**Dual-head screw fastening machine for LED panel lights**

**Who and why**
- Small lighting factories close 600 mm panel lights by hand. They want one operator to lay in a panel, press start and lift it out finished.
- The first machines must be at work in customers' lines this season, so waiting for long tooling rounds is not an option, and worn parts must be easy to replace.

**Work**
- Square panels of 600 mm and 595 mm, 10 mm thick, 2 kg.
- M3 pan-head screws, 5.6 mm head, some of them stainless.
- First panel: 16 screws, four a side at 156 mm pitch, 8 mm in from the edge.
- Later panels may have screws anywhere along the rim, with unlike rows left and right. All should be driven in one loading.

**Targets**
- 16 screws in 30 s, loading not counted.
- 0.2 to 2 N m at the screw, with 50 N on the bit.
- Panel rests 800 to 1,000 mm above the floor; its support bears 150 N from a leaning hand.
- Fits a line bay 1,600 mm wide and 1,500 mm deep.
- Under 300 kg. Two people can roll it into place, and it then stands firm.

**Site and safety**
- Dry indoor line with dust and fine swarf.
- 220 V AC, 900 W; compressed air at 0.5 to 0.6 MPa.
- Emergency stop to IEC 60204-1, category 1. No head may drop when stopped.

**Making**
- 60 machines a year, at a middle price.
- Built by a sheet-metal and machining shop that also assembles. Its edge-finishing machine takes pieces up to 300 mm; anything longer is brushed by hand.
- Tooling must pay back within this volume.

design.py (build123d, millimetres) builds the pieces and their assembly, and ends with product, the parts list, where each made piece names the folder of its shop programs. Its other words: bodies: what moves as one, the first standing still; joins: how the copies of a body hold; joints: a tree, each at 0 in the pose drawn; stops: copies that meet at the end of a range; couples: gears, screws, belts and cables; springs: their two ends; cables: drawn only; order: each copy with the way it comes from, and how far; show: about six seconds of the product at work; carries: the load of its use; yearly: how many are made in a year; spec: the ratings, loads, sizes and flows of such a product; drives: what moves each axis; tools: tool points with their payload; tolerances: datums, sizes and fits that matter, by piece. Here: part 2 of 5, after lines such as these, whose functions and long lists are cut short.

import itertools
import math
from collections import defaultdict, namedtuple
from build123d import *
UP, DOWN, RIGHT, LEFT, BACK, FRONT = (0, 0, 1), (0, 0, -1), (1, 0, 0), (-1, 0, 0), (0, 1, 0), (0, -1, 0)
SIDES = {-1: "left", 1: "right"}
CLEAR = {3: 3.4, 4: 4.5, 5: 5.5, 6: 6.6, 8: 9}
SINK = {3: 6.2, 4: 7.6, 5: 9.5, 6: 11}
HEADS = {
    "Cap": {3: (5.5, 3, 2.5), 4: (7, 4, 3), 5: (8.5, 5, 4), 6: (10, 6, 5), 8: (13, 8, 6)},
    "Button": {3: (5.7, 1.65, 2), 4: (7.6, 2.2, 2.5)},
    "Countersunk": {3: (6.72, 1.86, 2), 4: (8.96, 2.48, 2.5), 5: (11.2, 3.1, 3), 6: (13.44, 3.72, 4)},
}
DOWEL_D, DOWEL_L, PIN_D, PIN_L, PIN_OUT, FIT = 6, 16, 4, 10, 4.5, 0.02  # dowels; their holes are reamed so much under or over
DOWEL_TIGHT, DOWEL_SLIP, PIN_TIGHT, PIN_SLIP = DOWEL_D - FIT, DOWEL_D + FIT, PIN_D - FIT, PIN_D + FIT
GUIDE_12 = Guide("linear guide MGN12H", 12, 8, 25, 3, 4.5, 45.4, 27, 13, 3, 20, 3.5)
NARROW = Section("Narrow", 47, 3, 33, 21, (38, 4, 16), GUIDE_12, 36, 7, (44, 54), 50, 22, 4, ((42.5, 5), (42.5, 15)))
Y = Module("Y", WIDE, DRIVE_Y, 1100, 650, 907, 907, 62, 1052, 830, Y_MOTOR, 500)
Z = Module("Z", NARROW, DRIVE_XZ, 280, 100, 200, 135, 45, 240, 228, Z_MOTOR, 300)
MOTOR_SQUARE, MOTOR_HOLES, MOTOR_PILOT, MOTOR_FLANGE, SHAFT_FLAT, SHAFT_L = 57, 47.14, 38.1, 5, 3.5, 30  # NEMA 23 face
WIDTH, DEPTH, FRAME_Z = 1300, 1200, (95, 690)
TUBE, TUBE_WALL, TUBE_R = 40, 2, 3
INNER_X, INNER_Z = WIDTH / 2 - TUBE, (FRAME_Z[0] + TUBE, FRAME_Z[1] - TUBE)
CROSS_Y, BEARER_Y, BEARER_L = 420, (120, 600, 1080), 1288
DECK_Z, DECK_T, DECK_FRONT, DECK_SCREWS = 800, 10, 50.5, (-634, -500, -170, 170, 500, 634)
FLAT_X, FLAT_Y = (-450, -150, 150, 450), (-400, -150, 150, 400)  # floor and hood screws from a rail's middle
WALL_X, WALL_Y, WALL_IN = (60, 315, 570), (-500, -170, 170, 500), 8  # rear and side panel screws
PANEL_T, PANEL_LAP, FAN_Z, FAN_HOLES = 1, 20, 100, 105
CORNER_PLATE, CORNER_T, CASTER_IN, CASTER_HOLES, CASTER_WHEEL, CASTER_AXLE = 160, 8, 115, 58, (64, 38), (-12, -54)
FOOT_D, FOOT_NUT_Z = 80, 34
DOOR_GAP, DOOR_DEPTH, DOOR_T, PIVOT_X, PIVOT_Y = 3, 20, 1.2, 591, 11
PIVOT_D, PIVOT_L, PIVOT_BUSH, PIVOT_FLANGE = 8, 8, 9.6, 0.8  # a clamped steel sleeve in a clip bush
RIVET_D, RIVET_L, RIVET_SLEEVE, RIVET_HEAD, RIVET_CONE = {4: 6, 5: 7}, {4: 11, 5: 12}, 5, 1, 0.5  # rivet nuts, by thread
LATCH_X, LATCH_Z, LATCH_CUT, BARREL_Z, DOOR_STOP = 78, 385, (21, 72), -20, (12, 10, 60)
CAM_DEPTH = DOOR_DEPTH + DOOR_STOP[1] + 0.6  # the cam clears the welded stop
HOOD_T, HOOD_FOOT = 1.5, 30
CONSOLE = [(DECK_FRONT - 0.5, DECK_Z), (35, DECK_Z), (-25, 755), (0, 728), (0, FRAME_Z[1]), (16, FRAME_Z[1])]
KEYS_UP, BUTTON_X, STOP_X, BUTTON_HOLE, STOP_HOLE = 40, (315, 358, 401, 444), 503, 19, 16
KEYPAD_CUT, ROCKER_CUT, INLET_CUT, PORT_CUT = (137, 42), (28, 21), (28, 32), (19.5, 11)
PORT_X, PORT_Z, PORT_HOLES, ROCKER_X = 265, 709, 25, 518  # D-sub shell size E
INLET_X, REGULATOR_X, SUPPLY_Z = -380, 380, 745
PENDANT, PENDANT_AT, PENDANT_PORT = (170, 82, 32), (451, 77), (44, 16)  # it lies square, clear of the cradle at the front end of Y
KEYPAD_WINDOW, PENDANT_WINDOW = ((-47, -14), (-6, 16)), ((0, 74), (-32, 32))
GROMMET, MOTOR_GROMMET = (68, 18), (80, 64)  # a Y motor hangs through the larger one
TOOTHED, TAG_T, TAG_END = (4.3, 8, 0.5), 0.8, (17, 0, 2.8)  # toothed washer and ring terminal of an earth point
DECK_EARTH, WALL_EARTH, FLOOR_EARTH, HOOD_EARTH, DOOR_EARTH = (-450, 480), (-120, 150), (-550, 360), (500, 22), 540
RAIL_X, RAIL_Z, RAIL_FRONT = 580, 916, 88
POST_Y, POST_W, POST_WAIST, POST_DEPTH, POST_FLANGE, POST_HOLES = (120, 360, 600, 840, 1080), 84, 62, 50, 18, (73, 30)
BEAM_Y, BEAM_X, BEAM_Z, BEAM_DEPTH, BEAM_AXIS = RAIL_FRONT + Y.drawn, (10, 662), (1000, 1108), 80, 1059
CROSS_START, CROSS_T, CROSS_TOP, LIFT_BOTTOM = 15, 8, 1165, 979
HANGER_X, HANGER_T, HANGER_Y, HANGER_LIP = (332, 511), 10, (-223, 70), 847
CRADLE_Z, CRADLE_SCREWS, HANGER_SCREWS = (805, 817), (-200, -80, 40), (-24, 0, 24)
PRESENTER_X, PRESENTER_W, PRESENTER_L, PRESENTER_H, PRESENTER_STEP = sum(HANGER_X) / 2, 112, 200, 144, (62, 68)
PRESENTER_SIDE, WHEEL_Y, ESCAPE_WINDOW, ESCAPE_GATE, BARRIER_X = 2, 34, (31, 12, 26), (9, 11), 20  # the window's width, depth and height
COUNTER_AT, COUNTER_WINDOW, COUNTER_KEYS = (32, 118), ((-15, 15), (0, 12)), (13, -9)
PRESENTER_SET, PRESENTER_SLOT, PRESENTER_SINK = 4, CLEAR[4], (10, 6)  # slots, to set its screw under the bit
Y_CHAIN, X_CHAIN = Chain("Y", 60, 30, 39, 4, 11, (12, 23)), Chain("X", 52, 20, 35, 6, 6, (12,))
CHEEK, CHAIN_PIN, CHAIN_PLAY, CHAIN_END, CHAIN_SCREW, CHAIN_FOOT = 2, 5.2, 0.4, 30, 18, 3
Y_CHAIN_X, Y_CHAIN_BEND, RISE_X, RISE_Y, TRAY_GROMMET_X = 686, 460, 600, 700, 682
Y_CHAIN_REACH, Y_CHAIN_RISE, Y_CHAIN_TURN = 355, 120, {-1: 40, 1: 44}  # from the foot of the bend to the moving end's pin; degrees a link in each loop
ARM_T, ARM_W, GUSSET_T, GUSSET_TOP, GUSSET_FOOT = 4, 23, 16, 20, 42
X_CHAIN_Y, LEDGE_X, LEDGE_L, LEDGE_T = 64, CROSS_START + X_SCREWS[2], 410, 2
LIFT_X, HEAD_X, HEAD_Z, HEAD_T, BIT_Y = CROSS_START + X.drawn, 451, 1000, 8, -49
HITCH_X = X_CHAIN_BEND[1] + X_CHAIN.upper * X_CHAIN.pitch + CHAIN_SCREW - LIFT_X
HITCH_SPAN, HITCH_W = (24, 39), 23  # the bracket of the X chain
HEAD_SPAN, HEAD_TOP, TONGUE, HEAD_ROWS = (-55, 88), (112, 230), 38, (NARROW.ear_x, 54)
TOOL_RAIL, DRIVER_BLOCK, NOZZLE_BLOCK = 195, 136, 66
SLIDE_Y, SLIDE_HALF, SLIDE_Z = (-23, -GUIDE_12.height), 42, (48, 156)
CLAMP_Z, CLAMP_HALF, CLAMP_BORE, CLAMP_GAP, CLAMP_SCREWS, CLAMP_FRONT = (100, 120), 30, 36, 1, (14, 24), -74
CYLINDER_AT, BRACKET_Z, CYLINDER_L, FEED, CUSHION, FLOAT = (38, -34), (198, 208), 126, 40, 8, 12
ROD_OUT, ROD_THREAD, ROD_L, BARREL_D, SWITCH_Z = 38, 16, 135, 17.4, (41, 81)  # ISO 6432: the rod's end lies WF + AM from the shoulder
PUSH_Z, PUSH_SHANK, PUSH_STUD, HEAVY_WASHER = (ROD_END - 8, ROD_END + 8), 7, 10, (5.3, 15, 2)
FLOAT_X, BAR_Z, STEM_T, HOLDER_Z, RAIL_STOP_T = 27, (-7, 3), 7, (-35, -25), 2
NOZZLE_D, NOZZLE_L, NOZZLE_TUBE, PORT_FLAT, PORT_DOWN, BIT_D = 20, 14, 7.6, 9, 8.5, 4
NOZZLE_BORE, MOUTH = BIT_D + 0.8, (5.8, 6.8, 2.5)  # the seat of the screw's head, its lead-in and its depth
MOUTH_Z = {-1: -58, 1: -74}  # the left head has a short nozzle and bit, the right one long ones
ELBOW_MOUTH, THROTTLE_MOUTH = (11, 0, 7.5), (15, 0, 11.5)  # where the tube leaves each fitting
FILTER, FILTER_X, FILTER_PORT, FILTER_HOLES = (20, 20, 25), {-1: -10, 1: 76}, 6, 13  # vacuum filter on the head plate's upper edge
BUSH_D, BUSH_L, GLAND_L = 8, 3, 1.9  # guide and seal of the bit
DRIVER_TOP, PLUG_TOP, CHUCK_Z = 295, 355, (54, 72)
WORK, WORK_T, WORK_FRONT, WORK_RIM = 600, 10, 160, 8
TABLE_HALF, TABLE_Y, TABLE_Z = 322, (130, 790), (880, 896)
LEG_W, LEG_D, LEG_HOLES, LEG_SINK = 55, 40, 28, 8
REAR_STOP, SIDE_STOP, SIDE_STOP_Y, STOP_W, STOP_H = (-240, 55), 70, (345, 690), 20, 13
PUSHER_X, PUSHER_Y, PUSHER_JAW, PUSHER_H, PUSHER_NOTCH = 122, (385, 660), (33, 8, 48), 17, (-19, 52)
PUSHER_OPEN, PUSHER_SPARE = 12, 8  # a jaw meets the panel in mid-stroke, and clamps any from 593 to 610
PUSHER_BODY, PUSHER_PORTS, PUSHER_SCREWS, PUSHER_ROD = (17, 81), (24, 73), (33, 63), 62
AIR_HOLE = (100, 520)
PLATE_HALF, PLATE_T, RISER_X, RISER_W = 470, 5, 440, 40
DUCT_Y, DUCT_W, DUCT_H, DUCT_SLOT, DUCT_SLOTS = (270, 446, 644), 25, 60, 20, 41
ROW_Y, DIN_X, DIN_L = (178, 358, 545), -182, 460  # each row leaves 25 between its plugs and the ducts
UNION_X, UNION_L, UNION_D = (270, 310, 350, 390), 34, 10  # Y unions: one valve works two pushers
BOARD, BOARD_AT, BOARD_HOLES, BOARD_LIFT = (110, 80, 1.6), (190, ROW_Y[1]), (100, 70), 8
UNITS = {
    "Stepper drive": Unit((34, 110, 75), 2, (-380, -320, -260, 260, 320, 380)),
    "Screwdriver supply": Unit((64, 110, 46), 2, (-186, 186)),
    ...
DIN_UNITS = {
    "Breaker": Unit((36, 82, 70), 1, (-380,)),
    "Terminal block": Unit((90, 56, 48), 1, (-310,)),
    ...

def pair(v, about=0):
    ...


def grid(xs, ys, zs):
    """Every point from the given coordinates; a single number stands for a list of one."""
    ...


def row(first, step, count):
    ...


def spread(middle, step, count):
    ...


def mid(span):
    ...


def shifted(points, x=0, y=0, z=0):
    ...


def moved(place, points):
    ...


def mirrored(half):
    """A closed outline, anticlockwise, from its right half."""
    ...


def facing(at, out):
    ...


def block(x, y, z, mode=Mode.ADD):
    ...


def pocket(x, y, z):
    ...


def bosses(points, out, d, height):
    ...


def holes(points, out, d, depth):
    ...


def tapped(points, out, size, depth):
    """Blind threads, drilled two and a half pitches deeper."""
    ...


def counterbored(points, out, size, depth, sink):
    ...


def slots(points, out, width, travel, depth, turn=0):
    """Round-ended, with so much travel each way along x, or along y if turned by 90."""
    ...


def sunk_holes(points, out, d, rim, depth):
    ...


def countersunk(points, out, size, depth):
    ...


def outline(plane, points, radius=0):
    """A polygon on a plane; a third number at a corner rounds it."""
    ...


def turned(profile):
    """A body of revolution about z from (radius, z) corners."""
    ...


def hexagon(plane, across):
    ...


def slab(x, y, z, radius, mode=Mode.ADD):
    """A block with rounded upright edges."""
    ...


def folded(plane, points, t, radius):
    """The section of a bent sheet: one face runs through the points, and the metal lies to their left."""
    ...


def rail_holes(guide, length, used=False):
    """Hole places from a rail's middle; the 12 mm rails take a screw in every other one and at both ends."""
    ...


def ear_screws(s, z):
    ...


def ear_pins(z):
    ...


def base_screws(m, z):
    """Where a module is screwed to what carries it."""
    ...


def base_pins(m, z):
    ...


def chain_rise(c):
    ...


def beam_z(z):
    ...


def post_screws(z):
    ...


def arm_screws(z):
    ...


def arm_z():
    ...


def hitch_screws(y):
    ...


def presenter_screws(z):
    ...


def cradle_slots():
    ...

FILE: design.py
def make_chain_arm():
    """A flat strip from the gusset to the moving end of the Y chain."""
    top, end = arm_z()[1], Y_CHAIN_BEND + Y_CHAIN_REACH + CHAIN_SCREW - BEAM_Y
    with BuildPart() as arm:
        slab(pair(ARM_W / 2, Y_CHAIN_X - mid(Y_CHAIN.holes)), (end - 8, -BEAM_DEPTH / 2 - 1), arm_z(), 2)
        holes(arm_screws(top), UP, CLEAR[4], ARM_T)
        holes([(x, end, top) for x, _, _ in arm_screws(0)], UP, 4, ARM_T)
    return arm.part


def make_hanger():
    (front, rear), low, lip = HANGER_Y, beam_z(CRADLE_Z[0]), beam_z(HANGER_LIP)
    with BuildPart() as hanger:
        shape = [(front, low), (rear, low, 10), (rear, 0, 10), (-BEAM_DEPTH / 2, 0), (-BEAM_DEPTH / 2, lip, 50), (front, lip, 3)]
        extrude(outline(Plane.YZ, shape), HANGER_T / 2, both=True)
        tapped(grid(0, HANGER_SCREWS, 0), UP, 5, 11)
        for out in (LEFT, RIGHT):  # either face may be the outer one
            countersunk(grid(out[0] * HANGER_T / 2, CRADLE_SCREWS, beam_z(mid(CRADLE_Z))), out, 5, HANGER_T)
    return hanger.part


def make_cradle_floor():
    x, z = (HANGER_X[0] + HANGER_T / 2, HANGER_X[1] - HANGER_T / 2), [beam_z(v) for v in CRADLE_Z]
    with BuildPart() as floor:
        block(x, (HANGER_Y[0], HANGER_Y[1] - 10), z)
        for edge, out in zip(x, (LEFT, RIGHT)):
            tapped(grid(edge, CRADLE_SCREWS, mid(z)), out, 5, 12)
        slots(cradle_slots(), DOWN, PRESENTER_SLOT, PRESENTER_SET, z[1] - z[0], 90)
        slots(cradle_slots(), DOWN, PRESENTER_SINK[0], PRESENTER_SET, PRESENTER_SINK[1], 90)
    return floor.part


def make_cross_plate():
    """Joins the X carriage and the Z module; its back is y = 0."""
    axis = beam_z(BEAM_AXIS)
    with BuildPart() as plate:
        extrude(outline(Plane.XZ, mirrored([(NARROW.half, axis - NARROW.ears[1]), (NARROW.half, beam_z(CROSS_TOP))]), 3), CROSS_T)
        holes([(x, 0, axis + y) for x, y, _ in ear_screws(NARROW, 0)], BACK, CLEAR[4], CROSS_T)
        holes([(x, -CROSS_T, axis + y) for x, y, _ in ear_screws(NARROW, 0)], FRONT, SINK[4], 4.5)
        holes([(y, 0, beam_z(LIFT_BOTTOM) + x) for x, y, _ in base_screws(Z, 0)], BACK, 4, CROSS_T)
        holes([(y, 0, beam_z(LIFT_BOTTOM) + x) for x, y, _ in base_pins(Z, 0)], BACK, PIN_TIGHT, CROSS_T)
        holes([(way * x, 0, axis + y) for x, y, _ in ear_pins(0) for way in SIDES], BACK, PIN_SLIP, CROSS_T)  # one pair for each hand
        holes(hitch_screws(0), BACK, 4, CROSS_T)
    return plate.part


def make_chain_bracket():
    """Reaches back from the cross plate, past the Z motor, to the moving end of the X chain."""
    foot, top, reach = beam_z(CROSS_TOP) - 45, beam_z(BEAM_Z[1]) + chain_rise(X_CHAIN), NARROW.top + BEAM_DEPTH / 2 + X_CHAIN_Y
    (near, far), (x0, x1) = pair(X_CHAIN.width / 2, reach), HITCH_SPAN
    with BuildPart() as bracket:
        shape = [(0, foot), (HITCH_W, foot, 3), (HITCH_W, top - HITCH_W, 12), (far, top - HITCH_W, 6), (far, top), (0, top, 6)]
        extrude(outline(Plane.YZ.offset(x0), shape), x1 - x0)
        pocket((x0, MOTOR_SQUARE / 2 + 2), (0, near), (beam_z(CROSS_TOP), top))
        holes(hitch_screws(0), FRONT, CLEAR[4], HITCH_W)
        tapped(grid(HITCH_X, pair(X_CHAIN.holes[0], reach), top), UP, 4, 9)
    return bracket.part


def presenter_outline(x, proud=0):
    step, deck = PRESENTER_STEP
    shape = [(0, 6), (PRESENTER_L, 6), (PRESENTER_L, PRESENTER_H, 4), (step - proud, PRESENTER_H, 8), (step - proud, deck, 3), (0, deck, 3)]
    return outline(Plane.YZ.offset(x), shape)


def make_presenter():
    """Rotary screw presenter; its front is y = 0."""
    half, (step, deck), (w, d, h) = PRESENTER_W / 2, PRESENTER_STEP, ESCAPE_WINDOW
    with BuildPart() as case:
        extrude(presenter_outline(0), half, both=True)
        pocket(pair(half - 12), (step + 22, PRESENTER_L - 14), (deck - 15, PRESENTER_H))  # hopper
        pocket(pair(7), (step - 4, step + 22), (deck, deck + 16))
        for x in pair(2.4):
            block(pair(0.8, x), (56, PRESENTER_L - 30), (deck - 15, deck + 4))  # vibrating rail
        pocket(pair(w / 2), (0, d), (deck - h, deck))
        bosses(presenter_screws(0), UP, 16, 6)
        holes(presenter_screws(0), DOWN, 4, 10)
        holes([(0, WHEEL_Y, deck)], UP, 8, 10)
        bosses([(0, PRESENTER_L, 110)], BACK, 18, 24)  # screw-locked plug
    return case.part


def make_presenter_side():
    with BuildPart() as cheek:
        extrude(presenter_outline(-PRESENTER_SIDE / 2, 4), PRESENTER_SIDE)
    return cheek.part


def make_presenter_escapement():
    """The block in the front window, which carries the gate; the deck is z = 0."""
    (w, d, h), (gate_w, gate_h) = ESCAPE_WINDOW, ESCAPE_GATE
    with BuildPart() as escapement:
        half = [(w / 2 - 2, -h), (w / 2 - 2, -3), (w / 2 - 6, 3)]
        extrude(outline(Plane.XZ.offset(-d), mirrored(half)), d - 3)
        pocket(pair(gate_w / 2), (0, d - 3), (-gate_h, 3))
        slots([(0, 3, 5 - h)], FRONT, 3, 3, 4)
    return escapement.part


def make_presenter_gate():
    """Slides in the escapement's slot, and is set to the length of the screws."""
    w, h = ESCAPE_GATE
    with BuildPart() as gate:
        block(pair(w / 2), (2, ESCAPE_WINDOW[1] - 3), (-h, 0))
        bosses([(0, 2, -h / 2)], FRONT, 6, 2)
    return gate.part


def make_presenter_bridge():
    """A bridge over the rail's end, whose tongue keeps the screws' heads down as they enter the wheel."""
    rear = PRESENTER_STEP[0] - 3
    with BuildPart() as bridge:
        block(pair(12), (rear - 4, rear), (0, 12))
        pocket(pair(6), (rear - 4, rear), (0, 9))
        slab(pair(12), (rear - 14, rear - 1), (9, 12), 1)
        block(pair(2), (rear - 14, rear), (7, 9))
    return bridge.part


def make_presenter_barrier():
    """Sender or receiver of the screw-ready light barrier."""
    with BuildPart() as barrier:
        slab(pair(5), pair(4), (0, 4), 1)
        block(pair(2), pair(3), (4, 7))
    return barrier.part


def make_presenter_cap_head():
    d, h, key = HEADS["Cap"][3]
    with BuildPart() as head:
        turned([(0, 0), (d / 2, 0), (d / 2, h, 0.5), (0, h)])
        extrude(hexagon(Plane.XY.offset(h), key), -h / 2, mode=Mode.SUBTRACT)
    return head.part


def make_presenter_key():
    with BuildPart() as key:
        turned([(0, 0), (3.5, 0), (3.5, 1.5, 0.8), (0, 1.5)])
    return key.part


def make_presenter_wheel():
    with BuildPart() as wheel:
        turned([(0, -10), (4, -10), (4, 0), (20, 0), (20, 4), (5, 4), (5, 7), (0, 7)])
        with PolarLocations(18, 4):
            Box(7.2, 3.2, 8, mode=Mode.SUBTRACT)
    return wheel.part


def make_presenter_lid():
    with BuildPart() as lid:
        slab(pair(PRESENTER_W / 2 - 8), (PRESENTER_STEP[0] + 18, PRESENTER_L - 10), (PRESENTER_H, PRESENTER_H + 2), 4)
    return lid.part


def make_presenter_counter():
    with BuildPart() as counter:
        slab(pair(21), pair(17), (0, 1.5), 3)
        pocket(*COUNTER_WINDOW, (0.5, 1.5))
    return counter.part


# Heads


def tool_block_screws(y, z):
    return grid(pair(GUIDE_12.holes / 2), y, pair(GUIDE_12.holes / 2, z))


def head_screws(side, y):
    return grid(pair(mid(NARROW.ears), side * (LIFT_X - HEAD_X)), y, [LIFT_BOTTOM + Z.drawn + x - HEAD_Z for x in HEAD_ROWS])


def tool_rail_screws(y):
    return grid(0, y, [TOOL_RAIL / 2 + v for v in rail_holes(GUIDE_12, TOOL_RAIL, True)])


def head_pins(side, y):
    return [(side * (LIFT_X - HEAD_X) + across, y, LIFT_BOTTOM + Z.drawn + x - HEAD_Z) for x, across, _ in ear_pins(0)]


def rail_stop_screws(z):
    return grid(pair(8), HEAD_T / 2, z)


def bracket_screws(y):
    return grid(pair(7, CYLINDER_AT[0]), y, mid(BRACKET_Z))


def clamp_screws(which, y):
    return grid(pair(CLAMP_SCREWS[which]), y, mid(CLAMP_Z))


def holder_screws(y):
    return grid(pair(6), y, mid(HOLDER_Z))


def float_posts(z):
    return grid(pair(FLOAT_X), mid(SLIDE_Y), z)


def make_head_plate(side):
    (inner, outer), (low, high) = HEAD_SPAN, HEAD_TOP
    with BuildPart() as plate:
        shape = [(-TONGUE, 0), (TONGUE, 0), (TONGUE, low, 6), (outer - 8, low), (outer, low + 8), (outer, high, 3)]
        shape += [(inner, high, 3), (inner, low + 8), (inner + 8, low), (-TONGUE, low, 6)]
        extrude(outline(Plane.XZ, shape), -HEAD_T)
        if side < 0:
            holes(grid(51, 0, row(175, 22, 3)), FRONT, 4, HEAD_T)  # spare mounting holes
            mirror(about=Plane.YZ, mode=Mode.REPLACE)
        counterbored(head_screws(side, 0), FRONT, 4, HEAD_T, 4.5)
        counterbored([(side * (outer - 8), 0, high - 12)], FRONT, 4, HEAD_T, 4.5)  # spare mounting hole
        holes(head_pins(side, 0), FRONT, PIN_SLIP, HEAD_T)
        holes(tool_rail_screws(0), FRONT, 3, HEAD_T)
        tapped(rail_stop_screws(0), DOWN, 3, 7.5)
        tapped(shifted(filter_screws(high), x=FILTER_X[side]), UP, 3, 5.8)
        countersunk(bracket_screws(HEAD_T), BACK, 4, HEAD_T)
    return plate.part


def make_rail_stop():
    """Keeps the guide blocks on the tool rail."""
    with BuildPart() as stop:
        slab(pair(13), (2 - GUIDE_12.height, HEAD_T), (-RAIL_STOP_T, 0), 2)
        countersunk(rail_stop_screws(-RAIL_STOP_T), DOWN, 3, RAIL_STOP_T)
    return stop.part


def make_cylinder_bracket():
    x, y = CYLINDER_AT
    with BuildPart() as bracket:
        shape = [(x - 13, 0), (x - 13, y - 13, 6), (x + 13, y - 13, 6), (x + 13, 0)]
        extrude(outline(Plane.XY.offset(BRACKET_Z[0]), shape), BRACKET_Z[1] - BRACKET_Z[0])
        holes([(x, y, BRACKET_Z[1])], UP, 16.5, BRACKET_Z[1] - BRACKET_Z[0])  # for the ISO 6432 nose, M16 x 1.5
        tapped(bracket_screws(0), BACK, 4, 10)
    return bracket.part


def make_driver_slide():
    (front, back), (low, high) = SLIDE_Y, SLIDE_Z
    with BuildPart() as slide:
        half = [(SLIDE_HALF - 5, low), (SLIDE_HALF, low + 5), (SLIDE_HALF, CLAMP_Z[1]), (20, CLAMP_Z[1], 6), (20, high, 3)]
        extrude(outline(Plane.XZ.offset(-back), mirrored(half)), back - front)
        extrude(outline(Plane.XZ.offset(-back), mirrored([(16, low), (16, 102, 5.5)])), STEM_T + 0.5, mode=Mode.SUBTRACT)
        counterbored(tool_block_screws(front, DRIVER_BLOCK), FRONT, 3, back - front, 5)
        counterbored(clamp_screws(0, back), BACK, 4, back - front, 5.5)
        holes(grid(pair(SLIDE_HALF - 5), front, row(low + 10, 9, 5)), FRONT, 3, back - front)
        tapped(float_posts(low), DOWN, 4, 10)
    return slide.part


def make_driver_clamp():
    (x, y), split, height = CYLINDER_AT, BIT_Y + CLAMP_GAP / 2, CLAMP_Z[1] - CLAMP_Z[0]
    with BuildPart() as clamp:
        shape = [(-CLAMP_HALF, SLIDE_Y[0]), (-CLAMP_HALF, split), (x + 9, split, 6), (x + 9, SLIDE_Y[0])]
        extrude(outline(Plane.XY.offset(CLAMP_Z[0]), shape), height)
        holes([(0, BIT_Y, CLAMP_Z[1])], UP, CLAMP_BORE, height)
        holes([(x, y, CLAMP_Z[1])], UP, PUSH_SHANK + 0.5, height)  # loose, as the rail guides the slide
        tapped(clamp_screws(0, SLIDE_Y[0]), BACK, 4, 9)
        tapped(clamp_screws(1, split), FRONT, 4, 11)
    return clamp.part


def make_clamp_cap():
    split, height = BIT_Y - CLAMP_GAP / 2, CLAMP_Z[1] - CLAMP_Z[0]
    with BuildPart() as cap:
        extrude(outline(Plane.XY.offset(CLAMP_Z[0]), mirrored([(CLAMP_HALF, CLAMP_FRONT, 1.5), (CLAMP_HALF, split)])), height)
        holes([(0, BIT_Y, CLAMP_Z[1])], UP, CLAMP_BORE, height)
        counterbored(clamp_screws(1, CLAMP_FRONT), FRONT, 4, split - CLAMP_FRONT, 4.5)
    return cap.part


def make_push_post():
    """The slides hang on a washer that a lock nut draws against its lowest shoulder; the next shoulder ends the cushion."""
    (neck, top), under, r, end = PUSH_Z, CLAMP_Z[0], PUSH_SHANK / 2, CLAMP_Z[0] - PUSH_STUD
    with BuildPart() as post:
        stud = [(0, end), (2, end), (2.5, end + 0.5), (2.5, under - 1.5), (1.9, under - 1.5), (1.9, under), (r, under)]
        turned([*stud, (r, CLAMP_Z[1] + CUSHION), (4.8, CLAMP_Z[1] + CUSHION), (4.8, neck), (7, neck), (7, top), (0, top)])
        tapped([(0, 0, top)], UP, 6, 9)
        for y in pair(7):
            pocket(pair(7), pair(1, y), (top - 7, top))
    return post.part


def make_float_post():
    """Its shoulder is z = 0."""
    head, r = BAR_Z[0] - SLIDE_Z[0], 2.475
    with BuildPart() as post:
        turned([(0, head - 16), (3.5, head - 16), (4, head - 15.5), (4, head), (r, head), (r, 0), (1.5, 0), (1.5, 1.5), (2, 1.5), (2, 7.5), (1.5, 8), (0, 8)])
        for y in pair(4):
            pocket(pair(4), pair(1, y), (head - 16, head - 9))
    return post.part


def make_nozzle_slide():
    front, back = SLIDE_Y
    with BuildPart() as slide:
        half = [(12, HOLDER_Z[0]), (12, BAR_Z[0], 5.5), (39, BAR_Z[0]), (39, BAR_Z[1]), (15, BAR_Z[1], 5.5), (15, NOZZLE_BLOCK + 17, 3)]
        extrude(outline(Plane.XZ.offset(-back), mirrored(half)), back - front)
        pocket(pair(20), (front, back - STEM_T), (SLIDE_Z[0] - FLOAT, CLAMP_Z[0]))  # its step ends the float
        countersunk(tool_block_screws(back - STEM_T, NOZZLE_BLOCK), FRONT, 3, STEM_T)
        holes(float_posts(BAR_Z[1]), UP, CLEAR[5], BAR_Z[1] - BAR_Z[0])
        counterbored(holder_screws(back), BACK, 3, back - front, 4.5)
    return slide.part


def make_nozzle_holder():
    height = HOLDER_Z[1] - HOLDER_Z[0]
    with BuildPart() as holder:
        extrude(outline(Plane.XY.offset(HOLDER_Z[0]), mirrored([(12, BIT_Y - 12, 6), (12, SLIDE_Y[0])])), height)
        holes([(0, BIT_Y, HOLDER_Z[1])], UP, BIT_D + 2.5, height)
        holes(grid(0, pair(7, BIT_Y), HOLDER_Z[1]), UP, CLEAR[4], height)  # oversize: the nozzle is centred on the bit, then tightened
        tapped(holder_screws(SLIDE_Y[0]), BACK, 3, 8)
    return holder.part


def make_nozzle(side):
    """Its top is z = 0; the mouth's lead-in gathers the head of an M3 pan head screw (ISO 7045) from 0.6 aside."""
    r, tube, mouth = NOZZLE_D / 2, NOZZLE_TUBE / 2, MOUTH_Z[side] - HOLDER_Z[0]
    with BuildPart() as nozzle:
        turned([(0, mouth), (tube, mouth), (tube, -NOZZLE_L - 2), (tube + 2, -NOZZLE_L), (r, -NOZZLE_L), (r, 0), (0, 0)])
        holes([(0, 0, 0)], UP, NOZZLE_BORE, -mouth)
        sunk_holes([(0, 0, mouth)], DOWN, *MOUTH)
        holes([(0, 0, 0)], UP, 6.5, BUSH_L + GLAND_L)  # gland for an O-ring 4 x 1.5
        holes([(0, 0, 0)], UP, BUSH_D - FIT, BUSH_L)
        tapped(grid(0, pair(7), 0), UP, 3, 7)
        for way in SIDES:
            port, out = [(way * PORT_FLAT, 0, -PORT_DOWN)], (way, 0, 0)
            pocket((way * PORT_FLAT, way * r), pair(r), (-NOZZLE_L, 0))  # the elbow's gasket seals on this flat
            holes(port, out, 5, 4.5)
            holes(port, out, 4.2, PORT_FLAT)
    return nozzle.part


def make_o_ring():
    with BuildPart() as ring:
        Torus(2.75, 0.75)
    return ring.part


def make_screwdriver():
    low, high = CLAMP_Z
    with BuildPart() as shell:
        with BuildSketch(Plane.XZ):
            with BuildLine():
                Polyline((7, DRIVER_TOP), (0, DRIVER_TOP), (0, low), (CLAMP_BORE / 2, low), (CLAMP_BORE / 2, high), (20, high))
                Spline((20, high), (21.5, high + 25), (22, high + 70), (23, high + 120), (22.5, DRIVER_TOP - 27))
                Polyline((22.5, DRIVER_TOP - 27), (21.3, DRIVER_TOP - 25.5), (22.5, DRIVER_TOP - 24))
                Spline((22.5, DRIVER_TOP - 24), (19, DRIVER_TOP - 6), (7, DRIVER_TOP), tangents=((0, 1), (-1, 0)))
            make_face()
        revolve(axis=Axis.Z)
        extrude(outline(Plane.YZ, mirrored([(5, high + 42), (5, high + 62)]), 3), 23.5, both=True)  # reversing slide
    return shell.part


def make_torque_ring():
    with BuildPart() as ring:
        turned([(5.03, CHUCK_Z[1] + 0.1), (12, CHUCK_Z[1] + 0.1), (16.5, CHUCK_Z[1] + 12), (16.5, CLAMP_Z[0]), (5.03, CLAMP_Z[0])])
        with Locations((0, 0, CLAMP_Z[0] - 12)), PolarLocations(17, 12):
            Cylinder(1.5, 18, mode=Mode.SUBTRACT)
    return ring.part


def make_bit_chuck(side):
    """Spindle and ball-latch chuck with a 4 mm cross bit."""
    (low, high), point = CHUCK_Z, MOUTH_Z[side] + 6
    with BuildPart() as chuck:
        bit = [(0, point), (0.5, point), (BIT_D / 2, point + 3), (BIT_D / 2, low)]
        turned([*bit, (5, low), (6.5, low + 2), (6.5, high), (5, high), (5, CLAMP_Z[0] - 0.1), (0, CLAMP_Z[0] - 0.1)])
        with Locations(*grid(pair(1.4), pair(1.4), point + 2)):
            Box(2, 2, 8, mode=Mode.SUBTRACT)
    return chuck.part


def make_driver_plug():
    with BuildPart() as plug:
        turned([(0, DRIVER_TOP), (7, DRIVER_TOP), (7.5, DRIVER_TOP + 4), (7.5, DRIVER_TOP + 26), (5, DRIVER_TOP + 32), (4, PLUG_TOP), (0, PLUG_TOP)])
    return plug.part


def make_feed_cylinder():
    """ISO 6432, 16 bore; its mounting face is z = 0."""
    with BuildPart() as cylinder:
        tube = [(10, 0), (10, 24), (BARREL_D / 2, 24), (BARREL_D / 2, CYLINDER_L - 24), (10, CYLINDER_L - 24), (10, CYLINDER_L), (0, CYLINDER_L)]
        turned([(0, -18), (8, -18), (8, 0), *tube])
        holes([(0, 0, -18)], DOWN, 6.06, CYLINDER_L)
        holes([(0, 0, CYLINDER_L)], UP, 5, 5)
        holes([(0, -10, 14)], FRONT, 5, 5)
    return cylinder.part


def make_feed_rod():
    with BuildPart() as rod:
        bosses([(0, 0, -ROD_OUT)], UP, 6, ROD_L)
    return rod.part


def make_feed_switch():
    """A reed switch on its band, behind the cylinder."""
    with BuildPart() as switch:
        bosses([(0, 0, -3)], UP, BARREL_D + 1, 6)
        block(pair(3), (0, BARREL_D / 2 + 6), pair(11))
        holes([(0, 0, 11)], UP, BARREL_D, 22)
    return switch.part


def make_elbow(mouth, d):
    """Push-in elbow, M5 to 4 mm tube; the tube leaves along +x."""
    reach, _, z = mouth
    with BuildPart() as elbow:
        extrude(hexagon(Plane.XY, 8), 3)
        bosses([(0, 0, 0)], DOWN, 5, 3.5)
        turned([(0, 3), (d / 2 + 0.3, 3), (d / 2 + 0.3, z + d / 2 + 1, 0.6), (0, z + d / 2 + 1)])
        bosses([(0, 0, z)], RIGHT, d, reach)
        holes([(0, 0, -3.5)], DOWN, 2.5, z + 4.5)
        holes([mouth], RIGHT, 4, reach + 2)
    return elbow.part


def make_speed_controller():
    """An elbow that throttles the exhaust, with its lock nut, needle and knob."""
    with BuildPart() as valve:
        add(make_elbow(THROTTLE_MOUTH, 9))
        extrude(hexagon(Plane.XY.offset(17), 7), 2)
        turned([(0, 19), (1.5, 19), (1.5, 20), (3, 20), (3, 23, 0.5), (0, 23)])
    return valve.part


def filter_ports():
    """Toward the ejector, on its right, and toward the nozzle, on its top."""
    w, d, h = FILTER
    return (w / 2 + FILTER_PORT, -d / 4, h / 2), (0, -d / 4, h + 1)


def filter_screws(z):
    return grid(pair(FILTER_HOLES / 2), HEAD_T / 2, z)


def make_vacuum_filter():
    """Keeps swarf out of the ejector; its element comes out under the slotted cap in front."""
    (w, d, h), (right, top) = FILTER, filter_ports()
    with BuildPart() as case:
        slab(pair(w / 2), (HEAD_T - d, HEAD_T), (0, h), 2)
        bosses([(0, HEAD_T - d, h / 2)], FRONT, 14, 3)
        pocket(pair(7), pair(1.5, HEAD_T - d - 3), pair(0.8, h / 2))
        for port, out in ((right, RIGHT), (top, UP)):
            bosses([port], -Vector(out), 9, FILTER_PORT)
            holes([port], out, 4, 14)
        holes(filter_screws(h), UP, CLEAR[3], h)
    return case.part


# Fixture


def leg_places():
    return grid(spread(0, TABLE_HALF - LEG_W / 2, 3), (TABLE_Y[0] + LEG_D / 2, mid(TABLE_Y), TABLE_Y[1] - LEG_D / 2), 0)


def leg_screws(z):
    return [p for x, y, _ in leg_places() for p in grid(pair(LEG_HOLES / 2, x), y, z)]


def pusher_places(z):
    """On the work's edge, with y pointing in under it."""
    return [Pos(x, WORK_FRONT, z) for x in pair(PUSHER_X)] + [Pos(WORK / 2, y, z) * Rot(0, 0, 90) for y in PUSHER_Y]


def pusher_screws(z):
    return grid(pair(17), PUSHER_SCREWS, z)


def stop_places(z):
    rear = (REAR_STOP[1] - REAR_STOP[0], Pos(mid(REAR_STOP), WORK_FRONT + WORK + STOP_W / 2, z))
    return [rear] + [(SIDE_STOP, Pos(-(WORK + STOP_W) / 2, y, z) * Rot(0, 0, 90)) for y in SIDE_STOP_Y]


def stop_screws(length, z):
    return grid(pair(length / 2 - 15), 0, z)


def make_fixture_top():
    t = TABLE_Z[1] - TABLE_Z[0]
    with BuildPart() as top:
        slab(pair(TABLE_HALF), TABLE_Y, (0, t), 2)
        holes(leg_screws(t), UP, CLEAR[6], t)
        holes(leg_screws(t), UP, 13, LEG_SINK)
        for place in pusher_places(0):
            notch = [(PUSHER_NOTCH[0], -50), (PUSHER_NOTCH[1], -50), (PUSHER_NOTCH[1], PUSHER_SPARE + 3), (PUSHER_NOTCH[0], PUSHER_SPARE + 3)]
            extrude(outline(Plane(place), notch, 6), t, mode=Mode.SUBTRACT)
            tapped(moved(place, pusher_screws(0)), DOWN, 3, 9)
        for length, place in stop_places(0):
            holes(moved(place, stop_screws(length, t)), UP, 5, t)
    return top.part


def make_fixture_leg():
    height = TABLE_Z[0] - DECK_Z
    with BuildPart() as leg:
        block(pair(LEG_W / 2), pair(LEG_D / 2), (0, height))
        holes(grid(pair(LEG_HOLES / 2), 0, height), UP, 7, height)
    return leg.part


def make_work_stop(length):
    with BuildPart() as stop:
        slab(pair(length / 2), pair(STOP_W / 2), (0, STOP_H), 2)
        counterbored(stop_screws(length, STOP_H), UP, 5, STOP_H, 5.5)
    return stop.part


def make_pusher_jaw():
    w, t, h = PUSHER_JAW
    with BuildPart() as jaw:
        extrude(outline(Plane.XZ, mirrored([(w / 2, -PUSHER_H), (w / 2, h - PUSHER_H)]), 1.5), t)
        counterbored(grid(pair(10), -t, -PUSHER_H / 2), FRONT, 3, t, 3.5)
    return jaw.part


def make_pusher_cylinder():
    with BuildPart() as cylinder:
        block(pair(21), PUSHER_BODY, (-PUSHER_H, 0))
        holes(grid(pair(9), PUSHER_BODY[0], -PUSHER_H / 2), FRONT, 6.06, PUSHER_ROD - 1)
        holes(pusher_screws(0), UP, CLEAR[3], PUSHER_H)
        holes(grid(-21, PUSHER_PORTS, -PUSHER_H / 2), LEFT, 5, 5)
    return cylinder.part


def make_pusher_switch():
    """A reed switch, set to where the pistons stand with the panel clamped."""
    with BuildPart() as switch:
        block(pair(2), pair(11, mid(PUSHER_BODY)), (-PUSHER_H - 4, -PUSHER_H))
    return switch.part


def make_pusher_rods():
    with BuildPart() as rods:
        block(pair(20), (0, 7), (0.5 - PUSHER_H, -1))
        bosses(grid(pair(9), 7, -PUSHER_H / 2), BACK, 6, PUSHER_ROD)
        holes(grid(pair(10), 0, -PUSHER_H / 2), FRONT, 3, 6.5)
    return rods.part


def work_holes():
    edge, along = pair(WORK / 2 - WORK_RIM), spread(0, 156, 4)
    return grid(edge, along, WORK_T) + grid(along, edge, WORK_T)


def make_panel_light():
    with BuildPart() as light:
        block(pair(WORK / 2), pair(WORK / 2), (0, WORK_T))
        holes(work_holes(), UP, 2.5, 8)
    return light.part


# Cabinet. A tube lies along x about its middle; rails are drawn as the upper ones, their outer face toward -y


def make_tube(length, top=(), front=(), size=4):
    with BuildPart() as tube:
        with BuildSketch(Plane.YZ):
            RectangleRounded(TUBE, TUBE, TUBE_R)
            RectangleRounded(TUBE - 2 * TUBE_WALL, TUBE - 2 * TUBE_WALL, TUBE_R - TUBE_WALL, mode=Mode.SUBTRACT)
        extrude(amount=length / 2, both=True)
        for points, out in ((grid(top, 0, TUBE / 2), UP), (grid(front, -TUBE / 2, -WALL_IN), FRONT)):
            if points:
                sunk_holes(points, out, RIVET_D[size], RIVET_D[size] + 2 * RIVET_CONE, TUBE_WALL)
    return tube.part


def make_corner_post():
    return make_tube(FRAME_Z[1] - FRAME_Z[0])


def make_centre_post():
    with BuildPart() as post:
        add(make_tube(INNER_Z[1] - INNER_Z[0]))
        holes([(0, TUBE / 2, 0)], BACK, CLEAR[4], TUBE_WALL)  # vent
    return post.part


def make_front_rail():
    with BuildPart() as rail:
        add(make_tube(2 * INNER_X, FLAT_X))
        holes(grid(pair(PIVOT_X), PIVOT_Y - TUBE / 2, -TUBE / 2), DOWN, RIVET_D[5], TUBE_WALL)
    return rail.part


def make_cross_rail():
    return make_tube(2 * INNER_X, FLAT_X, [x for v in WALL_X for x in pair(v)])


def make_side_rail():
    return make_tube(DEPTH - 2 * TUBE, FLAT_Y, WALL_Y)


def make_bearer():
    return make_tube(BEARER_L, DECK_SCREWS, size=5)


def make_riser():
    return make_tube(DECK_Z - DECK_T - TUBE - FRAME_Z[1])


def caster_screws(z):
    return grid(pair(CASTER_HOLES / 2), pair(CASTER_HOLES / 2), z)

def make_corner_plate():
    with BuildPart() as plate:
        slab((0, CORNER_PLATE), (0, CORNER_PLATE), (-CORNER_T, 0), TUBE_R)
        holes([(TUBE / 2, TUBE / 2, 0)], UP, 17, CORNER_T)
        holes(shifted(caster_screws(0), CASTER_IN, CASTER_IN), UP, 6, CORNER_T)
    return plate.part


def make_door_stop():
    with BuildPart() as stop:
        Box(*DOOR_STOP)
    return stop.part


def make_foot_pad():
    with BuildPart() as pad:
        turned([(0, 0), (FOOT_D / 2, 0), (FOOT_D / 2, 8, 3), (24, 16, 40), (10, 20), (0, 20)])
    return pad.part


def make_foot_stem():
    with BuildPart() as stem:
        bosses([(0, 0, 20)], UP, 16, 110)
        extrude(hexagon(Plane.XY.offset(20), 17), 9)
    return stem.part


def make_caster_fork():
    (y, z), half = CASTER_AXLE, CASTER_WHEEL[1] / 2 + 1
    with BuildPart() as fork:
        slab(pair(37), pair(37), (-3, 0), 6)
        bosses([(0, 0, -3)], DOWN, 56, 12)
        extrude(outline(Plane.YZ, [(-16, -15), (y - 12, z - 10, 8), (y + 12, z - 10, 8), (16, -15)]), half + 3, both=True)
        pocket(pair(half), pair(50), (2 * z, -18))
        bosses([(-half - 3, y, z)], RIGHT, 10, 2 * half + 6)
        holes(caster_screws(0), UP, CLEAR[6], 3)
        for x in (half + 3, -half - 9):
            extrude(hexagon(Plane((x, y, z), z_dir=RIGHT), 13), 6)
    return fork.part


def make_caster_wheel():
    r, half = CASTER_WHEEL[0] / 2, CASTER_WHEEL[1] / 2
    with BuildPart() as wheel:
        turned([(5, -half), (r, -half, 6), (r, half, 6), (5, half)])
    return wheel.part


def floor_screws(z):
    return grid(FLAT_X, (TUBE / 2, CROSS_Y, DEPTH - TUBE / 2), z) + grid(pair(INNER_X + TUBE / 2), [DEPTH / 2 + y for y in FLAT_Y], z)


def make_floor_panel():
    x, notch = WIDTH / 2 - 10, CORNER_PLATE + 6
    with BuildPart() as floor:
        half = [(WIDTH / 2 - notch, 10), (WIDTH / 2 - notch, notch), (x, notch), (x, DEPTH - notch), (WIDTH / 2 - notch, DEPTH - notch), (WIDTH / 2 - notch, DEPTH - 10)]
        extrude(outline(Plane.XY, mirrored(half), 3), -PANEL_T)
        holes([*floor_screws(0), (*FLOOR_EARTH, 0)], UP, CLEAR[4], PANEL_T)
    return floor.part


def wall_screws(xs, z):
    return grid(xs, pair((INNER_Z[1] - INNER_Z[0] + TUBE) / 2 - WALL_IN), z)


def fan_screws(z):
    return grid(pair(FAN_HOLES / 2), pair(FAN_HOLES / 2), z)


def make_wall_panel(width, xs):
    with BuildPart() as panel:
        slab(pair(width / 2), pair((INNER_Z[1] - INNER_Z[0]) / 2 + PANEL_LAP), (0, PANEL_T), 3)
        holes([*wall_screws(xs, 0), (*WALL_EARTH, 0)], DOWN, CLEAR[4], PANEL_T)
    return panel.part


def make_side_panel():
    return make_wall_panel(DEPTH - 2 * TUBE + 2 * PANEL_LAP, WALL_Y)


def make_rear_panel():
    with BuildPart() as panel:
        add(make_wall_panel(2 * WALL_X[1] - 10, [x - WALL_X[1] for x in WALL_X]))
        holes([(0, FAN_Z, 0)], DOWN, 114, PANEL_T)
        holes(shifted(fan_screws(0), y=FAN_Z), DOWN, CLEAR[4], PANEL_T)
    return panel.part


def make_fan():
    with BuildPart() as fan:
        slab(pair(60), pair(60), (-25, 0), 5)
        holes([(0, 0, 0)], UP, 114, 25)
        holes(fan_screws(0), UP, 4, 25)
        bosses([(0, 0, -2)], DOWN, 42, 21)
        with Locations((0, 0, -12)), PolarLocations(38.5, 7):
            Box(38, 20, 1.5, rotation=(35, 0, 0))
    return fan.part


def make_fan_filter():
    with BuildPart() as grille:
        slab(pair(62), pair(62), (0, 6), 5)
        with Locations(*grid(0, spread(0, 10, 9), 3)):
            Box(92, 7, 6, mode=Mode.SUBTRACT)
        holes(fan_screws(0), DOWN, CLEAR[4], 6)
    return grille.part


def make_door(side):
    (x0, x1), (z0, z1) = (TUBE / 2 + DOOR_GAP, INNER_X - DOOR_GAP), (INNER_Z[0] + DOOR_GAP, INNER_Z[1] - DOOR_GAP)
    relief = 2 * DOOR_T + 0.6
    with BuildPart() as door:
        extrude(folded(Plane.XY.offset(z0 + relief), [(x0, DOOR_DEPTH), (x0, 0), (x1, 0), (x1, DOOR_DEPTH)], DOOR_T, DOOR_T), z1 - z0 - 2 * relief)
        extrude(folded(Plane.YZ.offset(x0 + relief), [(DOOR_DEPTH, z1), (0, z1), (0, z0), (DOOR_DEPTH, z0)], DOOR_T, DOOR_T), x1 - x0 - 2 * relief)
        holes([(PIVOT_X, PIVOT_Y, z1)], UP, PIVOT_BUSH, z1 - z0)
        holes([(DOOR_EARTH, PIVOT_Y, z1)], UP, CLEAR[4], DOOR_T)
        pocket(pair(LATCH_CUT[0] / 2, LATCH_X), (0, DOOR_T), pair(LATCH_CUT[1] / 2, LATCH_Z))
        if side < 0:
            mirror(about=Plane.YZ, mode=Mode.REPLACE)
    return door.part


def make_rivet_nut(size, flush=True):
    r, thread, sleeve = RIVET_D[size] / 2, size / 2, CLEAR[size] / 2
    head = [(r, -RIVET_CONE), (r + RIVET_CONE, 0), (sleeve, 0)] if flush else [(r, 0), (5, 0), (5, RIVET_HEAD), (sleeve, RIVET_HEAD)]
    with BuildPart() as nut:
        turned([(sleeve, -RIVET_SLEEVE), (thread, -RIVET_SLEEVE), (thread, -RIVET_L[size]), (r, -RIVET_L[size]), *head])
    return nut.part


def make_ring_terminal():
    with BuildPart() as tag:
        bosses([(0, 0, 0)], UP, 8, TAG_T)
        block((0, 11), pair(2), (0, TAG_T))
        bosses([TAG_END], LEFT, 5, 9)
        holes([(0, 0, 0)], DOWN, 4.3, TAG_T)
    return tag.part


def make_door_bush():
    """The door's edge is z = 0."""
    bore, r = PIVOT_D / 2 + 0.05, PIVOT_BUSH / 2
    with BuildPart() as bush:
        turned([(bore, -PIVOT_FLANGE), (6.5, -PIVOT_FLANGE), (6.5, 0), (r, 0), (r, DOOR_T), (r + 0.4, DOOR_T), (r - 0.2, DOOR_T + 2), (bore, DOOR_T + 2)])
        pocket(pair(1.3), (0, PIVOT_D), (-PIVOT_FLANGE, DOOR_T + 2))  # slit, to spring in
    return bush.part


def snap_body(cut, depth, sheet):
    """What a snap-in part has behind the panel's face: a case with a barb at each end."""
    block(pair(cut[0] / 2 - 0.1), pair(cut[1] / 2 - 0.1), (-depth, 0))
    barb = [(cut[1] / 2 - 0.2, -sheet - 4), (cut[1] / 2 + 0.5, -sheet - 0.05)]
    extrude(outline(Plane.YZ, mirrored(barb)), cut[0] / 4, both=True)


def make_latch():
    with BuildPart() as latch:
        slab(pair(13), pair(42.5), (0, 3), 2)
        snap_body(LATCH_CUT, 20, DOOR_T)
        slab(pair(9), pair(32), (1, 3), 6, Mode.SUBTRACT)
        slab(pair(7.5), (BARREL_Z + 10, 30), (1, 4.5), 4)  # flush handle
        holes([(0, BARREL_Z, 3)], UP, 14.1, 23)
    return latch.part


def make_latch_barrel():
    with BuildPart() as barrel:
        turned([(0, -CAM_DEPTH), (7, -CAM_DEPTH), (7, 1.05), (8, 1.05), (8, 4.5), (0, 4.5)])
        block(pair(4), pair(4), (-CAM_DEPTH - 2, -CAM_DEPTH))
        pocket(pair(0.8), pair(4), (1.5, 4.5))
        holes([(0, 0, -CAM_DEPTH - 2)], DOWN, 4, 10)
    return barrel.part


def make_latch_cam():
    with BuildPart() as cam:
        slab((-9, LATCH_X - TUBE / 2 - 4), pair(9), (-3, 0), 4)
        pocket(pair(4), pair(4), (-2, 0))
        holes([(0, 0, 0)], UP, CLEAR[4], 3)
    return cam.part


def slope_place(x):
    """On the console's sloped face, with z along its normal."""
    (y1, z1), (y0, z0) = CONSOLE[1:3]
    return Pos(x, y0, z0) * Rot(math.degrees(math.atan2(z1 - z0, y1 - y0)), 0, 0) * Pos(0, KEYS_UP, 0)


def window(place, size, depth):
    with Locations(place):
        Box(*size, depth, align=(Align.CENTER, Align.CENTER, Align.MAX), mode=Mode.SUBTRACT)


def make_console():
    with BuildPart() as console:
        extrude(folded(Plane.YZ, CONSOLE, HOOD_T, HOOD_T), WIDTH / 2 - HOOD_T, both=True)
        for d, xs in ((BUTTON_HOLE, BUTTON_X), (STOP_HOLE, [STOP_X])):
            with Locations(*[slope_place(x) for v in xs for x in pair(v)]):
                Hole(d / 2 + 0.1, HOOD_T)
        window(slope_place(0), KEYPAD_CUT, HOOD_T)
        window(facing((ROCKER_X, 0, PORT_Z), FRONT), ROCKER_CUT, HOOD_T)
        for x in pair(PORT_X):
            window(facing((x, 0, PORT_Z), FRONT), PORT_CUT, HOOD_T)
            holes(grid(pair(PORT_HOLES / 2, x), 0, PORT_Z), FRONT, 3.2, HOOD_T)
    return console.part


def skirt_foot(half, xs, gap=0):
    """The flange on a skirt whose outer face is y = 0 and whose lower edge is z = 0."""
    pocket(pair(half + HOOD_T), (0, HOOD_T), (0, 3 * HOOD_T))
    extrude(folded(Plane.YZ, [(0, 10), (0, 0), (HOOD_FOOT, 0)], HOOD_T, HOOD_T), half, both=True)
    if gap:
        pocket(pair(gap / 2), (0, HOOD_FOOT), (0, 3 * HOOD_T))
    holes(grid(xs, TUBE / 2, 0), DOWN, CLEAR[4], HOOD_T)


def make_side_skirt(side):
    with BuildPart() as skirt:
        shape = [(DEPTH, FRAME_Z[1]), (DEPTH, DECK_Z), *[(*p, 2 * HOOD_T) for p in CONSOLE[1:3]], *CONSOLE[3:5]]
        extrude(outline(Plane.XZ, [(y - DEPTH / 2, z - FRAME_Z[1], *r) for y, z, *r in shape]), -HOOD_T)
        skirt_foot(BEARER_Y[1] - BEARER_Y[0] - TUBE / 2 - 10, FLAT_Y, TUBE + 20)  # between the risers
        if side < 0:
            mirror(about=Plane.YZ, mode=Mode.REPLACE)
    return skirt.part


def make_rear_skirt():
    z = SUPPLY_Z - FRAME_Z[1]
    with BuildPart() as skirt:
        block(pair(WIDTH / 2 - HOOD_T), (0, HOOD_T), (0, DECK_Z - FRAME_Z[1]))
        skirt_foot(INNER_X, FLAT_X)
        window(facing((-INLET_X, 0, z), FRONT), INLET_CUT, HOOD_T)
        holes([(-REGULATOR_X, 0, z)], FRONT, 15, HOOD_T)
        holes([*grid(pair(15, -REGULATOR_X), 0, z), (HOOD_EARTH[0], 0, HOOD_EARTH[1])], FRONT, CLEAR[4], HOOD_T)
    return skirt.part


def grommet_hole(size, x, y, z):
    slab(pair(size[0] / 2, x), pair(size[1] / 2, y), z, 6, Mode.SUBTRACT)


def deck_grommets():
    leads = [("Deck grommet", GROMMET, x, RISE_Y) for x in pair(RISE_X)] + [("Deck grommet", GROMMET, *AIR_HOLE)]
    return leads + [("Motor grommet", MOTOR_GROMMET, x + 6, RAIL_FRONT + Y.pulley) for x in pair(RAIL_X)]


def make_grommet(size, sheet):
    w, d = size[0] / 2, size[1] / 2
    with BuildPart() as grommet:
        slab(pair(w), pair(d), (-sheet, 0), 6)
        slab(pair(w + 2), pair(d + 2), (0, 1.5), 8)
        slab(pair(w + 0.6), pair(d + 0.6), (-sheet - 1.5, -sheet), 6.6)
        slab(pair(w - 1.5), pair(d - 1.5), (-sheet - 1.5, 1.5), 4.5, Mode.SUBTRACT)
    return grommet.part


def make_deck():
    gap = HOOD_T + 0.5
    with BuildPart() as deck:
        slab(pair(WIDTH / 2 - gap), (DECK_FRONT, DEPTH - gap), (-DECK_T, 0), 3)
        countersunk(grid(DECK_SCREWS, BEARER_Y, 0), UP, 5, DECK_T)
        holes([p for x, y, _ in grid(pair(RAIL_X), POST_Y, 0) for p in shifted(post_screws(0), x, y)] + leg_screws(0), UP, 6, DECK_T)
        tapped([(*DECK_EARTH, -DECK_T)], DOWN, 4, 6)
        for _, *hole in deck_grommets():
            grommet_hole(*hole, (-DECK_T, 0))
    return deck.part


# Controls: the panel's face is z = 0


def make_push_button():
    with BuildPart() as button:
        r = BUTTON_HOLE / 2
        turned([(0, -32), (7, -32), (7, -18), (r, -18), (r, 0), (11, 0), (11, 1.5), (9, 3), (7.5, 3), (7.5, 2), (7, 2), (7, 4, 0.8), (0, 4)])
    return button.part


def make_stop_switch():
    with BuildPart() as switch:
        r = STOP_HOLE / 2
        turned([(0, -32), (7, -32), (7, -14), (r, -14), (r, 0), (10, 0), (10, 6), (8, 8), (0, 8)])
    return switch.part


def make_stop_mushroom():
    with BuildPart() as mushroom:
        turned([(0, 8), (6, 8), (6, 12), (12, 12), (12, 21, 3), (0, 23)])
    return mushroom.part


def make_keypad():
    with BuildPart() as keypad:
        slab(pair(73.5), pair(25), (0, 3), 3)
        snap_body(KEYPAD_CUT, 22, HOOD_T)
        pocket(*KEYPAD_WINDOW, (2, 3))
    return keypad.part


def make_keypad_keys():
    """Membrane with the raised keys."""
    keys = grid(spread(-2, 15.5, 8), -15, 4) + grid((-57, 6, 35), (0, 13), 4) + grid((20.5, 50), 7, 4)
    with BuildPart() as membrane:
        slab(pair(65), pair(22), (3, 3.6), 2)
        pocket(*KEYPAD_WINDOW, (3, 4))
        with Locations(*keys):
            Box(10, 7, 1.6)
    return membrane.part


def make_display(window, z):
    with BuildPart() as glass:
        block(*window, (z - 1, z))
    return glass.part


def make_rocker_switch():
    with BuildPart() as switch:
        slab(pair(15.5), pair(12.5), (0, 2), 1.5)
        snap_body(ROCKER_CUT, 26, HOOD_T)
    return switch.part


def make_rocker():
    with BuildPart() as rocker:
        extrude(outline(Plane.XZ, [(-11, 2), (11, 2), (11, 7), (0, 4, 20), (-11, 3.5)]), 8.5, both=True)
    return rocker.part


def make_mains_inlet():
    with BuildPart() as inlet:  # IEC 60320 C14 with fuse drawer
        slab(pair(15.5), pair(17.5), (0, 3), 2)
        snap_body(INLET_CUT, 26, HOOD_T)
        extrude(outline(Plane.XY.offset(3), mirrored([(12, -4), (12, 7), (7, 12)])), -17, mode=Mode.SUBTRACT)
        with Locations((-7, 2, -7), (7, 2, -7), (0, 6, -7)):
            Box(2, 4, 14)
    return inlet.part


def d_shell(z):
    return outline(Plane.XY.offset(z), mirrored([(7.4, -4), (8.7, 4)]), 2)


def make_port():
    with BuildPart() as port:
        slab(pair(15.5), pair(6.3), (-HOOD_T - 4, -HOOD_T), 1)
        extrude(d_shell(-14), 18.5)
        holes(grid(pair(PORT_HOLES / 2), 0, -HOOD_T), UP, 3, 4)
        holes(grid(spread(0, 2.8, 5), 1.4, 4.5) + grid(spread(0, 2.8, 4), -1.4, 4.5), UP, 1.1, 4)
    return port.part


def make_pendant_plug():
    with BuildPart() as plug:
        extrude(outline(Plane.XZ, mirrored([(16.5, 2), (16.5, 16, 2), (9, 30, 4), (5, 40)])), 7.5, both=True)
        extrude(d_shell(2), 2.5, mode=Mode.SUBTRACT)
        bosses(grid(pair(PORT_HOLES / 2 + 0.5), 0, 16), UP, 6, 20)
    return plug.part


def make_pendant():
    w, d, h = PENDANT
    with BuildPart() as pendant:
        slab(pair(w / 2), pair(d / 2), (0, h), 6)
        fillet(pendant.edges().group_by(Axis.Z)[-1], 2)
        pocket(*PENDANT_WINDOW, (h - 1, h))
        with Locations(*grid(spread(-42, 15, 5), spread(0, 15, 4), h)):
            Box(11, 11, 1.6)
        extrude(Plane(pendant_port()) * d_shell(-1), 5.5)
    return pendant.part


def pendant_port():
    return facing((PENDANT_PORT[0], -PENDANT[1] / 2, PENDANT_PORT[1]), FRONT)


# Electrical plate and what it carries


def unit_screws(name, z):
    w, h, _ = UNITS[name].size
    return [(way * (w / 2 + 6), way * (h / 2 - 12), z) for way in SIDES]


def unit_places(name):
    unit = (UNITS | DIN_UNITS)[name]
    return grid(unit.xs, ROW_Y[unit.row], 0)


def plate_screws(z):
    return grid([x for v in WALL_X[:2] for x in pair(v)], (INNER_Z[0] - TUBE / 2 + WALL_IN, INNER_Z[1] + TUBE / 2 - WALL_IN), z)


def duct_places():
    along = [("Cable duct", Pos(0, y, 0)) for y in DUCT_Y]
    return along + [("Riser duct", Pos(side * RISER_X, mid(DUCT_Y), 0) * Rot(0, 0, 90)) for side in SIDES]


def duct_screws(name, z):
    return grid(pair(290 if name == "Cable duct" else 120), 0, z)


def din_screws(z):
    return grid(pair(DIN_L / 2 - 6), 0, z)


def board_screws(z):
    return grid(pair(BOARD_HOLES[0] / 2), pair(BOARD_HOLES[1] / 2), z)


def earth_point(z):
    return -260, DUCT_Y[0] + 34, z


def make_electrical_plate():
    threads = [p for name in UNITS for x, y, _ in unit_places(name) for p in shifted(unit_screws(name, 0), x, y)]
    threads += [p for name, place in duct_places() for p in moved(place, duct_screws(name, 0))]
    with BuildPart() as plate:
        slab(pair(PLATE_HALF), (INNER_Z[0] - PANEL_LAP, INNER_Z[1] + PANEL_LAP), (-PLATE_T, 0), 5)
        holes(plate_screws(0), UP, CLEAR[4], PLATE_T)
        holes([*threads, *shifted(din_screws(0), DIN_X, ROW_Y[1]), earth_point(0)], UP, 4, PLATE_T)
        holes(shifted(board_screws(0), *BOARD_AT) + grid(UNION_X, ROW_Y[1], 0), UP, 3, PLATE_T)
    return plate.part


def make_unit(name):
    """A case with two mounting flanges, keyed plugs toward the ducts, and cooling slots."""
    w, h, d = UNITS[name].size
    with BuildPart() as unit:
        block(pair(w / 2), pair(h / 2), (0, d))
        block(pair(w / 2 + 11), pair(h / 2), (0, 2))
        block(pair(w / 2 - 3), (-h / 2 - 6 if UNITS[name].row else 0, h / 2 + 6), (9, min(d, 44)))
        with Locations(*grid(spread(0, 12, int(w // 12) - 1), 0, d)):
            Box(4, 0.7 * h, 4, mode=Mode.SUBTRACT)
        holes(unit_screws(name, 2), UP, CLEAR[4], 2)
    return unit.part


def make_din_rail():
    with BuildPart() as rail:  # EN 60715, 35 x 7.5
        half = [(13.5, 0), (13.5, 6.5), (17.5, 6.5), (17.5, 7.5), (12.5, 7.5), (12.5, 1)]
        extrude(outline(Plane.YZ, mirrored(half)), DIN_L / 2, both=True)
        holes(din_screws(1), UP, CLEAR[4], 1)
    return rail.part


def make_din_unit(name):
    w, h, d = DIN_UNITS[name].size
    with BuildPart() as unit:
        half = [(17.5, 7.5), (17.5, 6.5), (16.9, 6.5), (17.6, 3), (h / 2, 3), (h / 2, 44), (22, 44), (22, d)]
        extrude(outline(Plane.YZ, mirrored(half)), w / 2, both=True)
    return unit.part


def make_duct(name):
    length, width = (2 * RISER_X - RISER_W - 2, DUCT_W) if name == "Cable duct" else (DUCT_Y[2] - DUCT_Y[0] + DUCT_W, RISER_W)
    gaps, gap = (spread(0, DUCT_SLOT, DUCT_SLOTS), 11) if name == "Cable duct" else ([y - mid(DUCT_Y) for y in DUCT_Y], DUCT_W)
    with BuildPart() as duct:
        block(pair(length / 2), pair(width / 2), (0, DUCT_H))
        pocket(pair(length / 2), pair(width / 2 - 1.5), (2, DUCT_H))
        with Locations(*grid(gaps, 0, DUCT_H)):
            Box(gap, width, 2 * DUCT_H - 16, mode=Mode.SUBTRACT)
        holes(duct_screws(name, 2), UP, CLEAR[4], 2)
    return duct.part


def make_air_union():
    """Push-in Y for 4 mm tube, with its inlet toward -y."""
    half, r = UNION_L / 2, UNION_D / 2
    with BuildPart() as union:
        extrude(outline(Plane.XY, mirrored([(r, -7), (UNION_D, 0), (UNION_D, 4)]), 1), UNION_D)
        bosses([(0, -half, r)], BACK, UNION_D - 0.6, half)
        bosses(grid(pair(r), half, r), FRONT, UNION_D - 0.6, half - 2)
        holes([(0, -half, r)], FRONT, 4, half - 2.5)
        holes(grid(pair(r), half, r), BACK, 4, half + 2.5)
        pocket(pair(r), (-5, -2.2), pair(1.5, r))
        holes([(0, 0, 0)], DOWN, 3.2, UNION_D)
    return union.part


def make_output_board():
    with BuildPart() as board:
        slab(pair(BOARD[0] / 2), pair(BOARD[1] / 2), (0, BOARD[2]), 3)
        holes(board_screws(0), DOWN, 3.2, BOARD[2])
    return board.part


def make_spacer(size, across, height):
    with BuildPart() as spacer:
        extrude(hexagon(Plane.XY, across), height)
        bosses([(0, 0, 0)], DOWN, size, 5)
        holes([(0, 0, height)], UP, size, 6)
    return spacer.part


def make_filter_regulator():
    with BuildPart() as regulator:
        slab(pair(20), (0, 44), pair(16), 3)
        bosses([(0, 24, 16)], UP, 30, 36)
        bosses([(0, 24, -16)], DOWN, 34, 70)
        bosses([(0, 24, -86)], DOWN, 10, 12)
        bosses([(0, 44, 0)], BACK, 30, 16)
        bosses([(20, 22, 0)], RIGHT, 16, 40)
        bosses([(0, 0, 0)], FRONT, 13, 16)
        holes(grid(pair(15), 0, 0), FRONT, 4, 8)
    return regulator.part


# Fitting: each call places copies, gives them to a body and adds their step to the order

PLACES, BODIES, EARTH_TAGS = defaultdict(list), defaultdict(list, frame=[]), []
ORDER, JOINS, JOINTS, COUPLES, DRIVES, STOPS, SPRINGS, TOOLS, CABLES = ([] for _ in range(9))
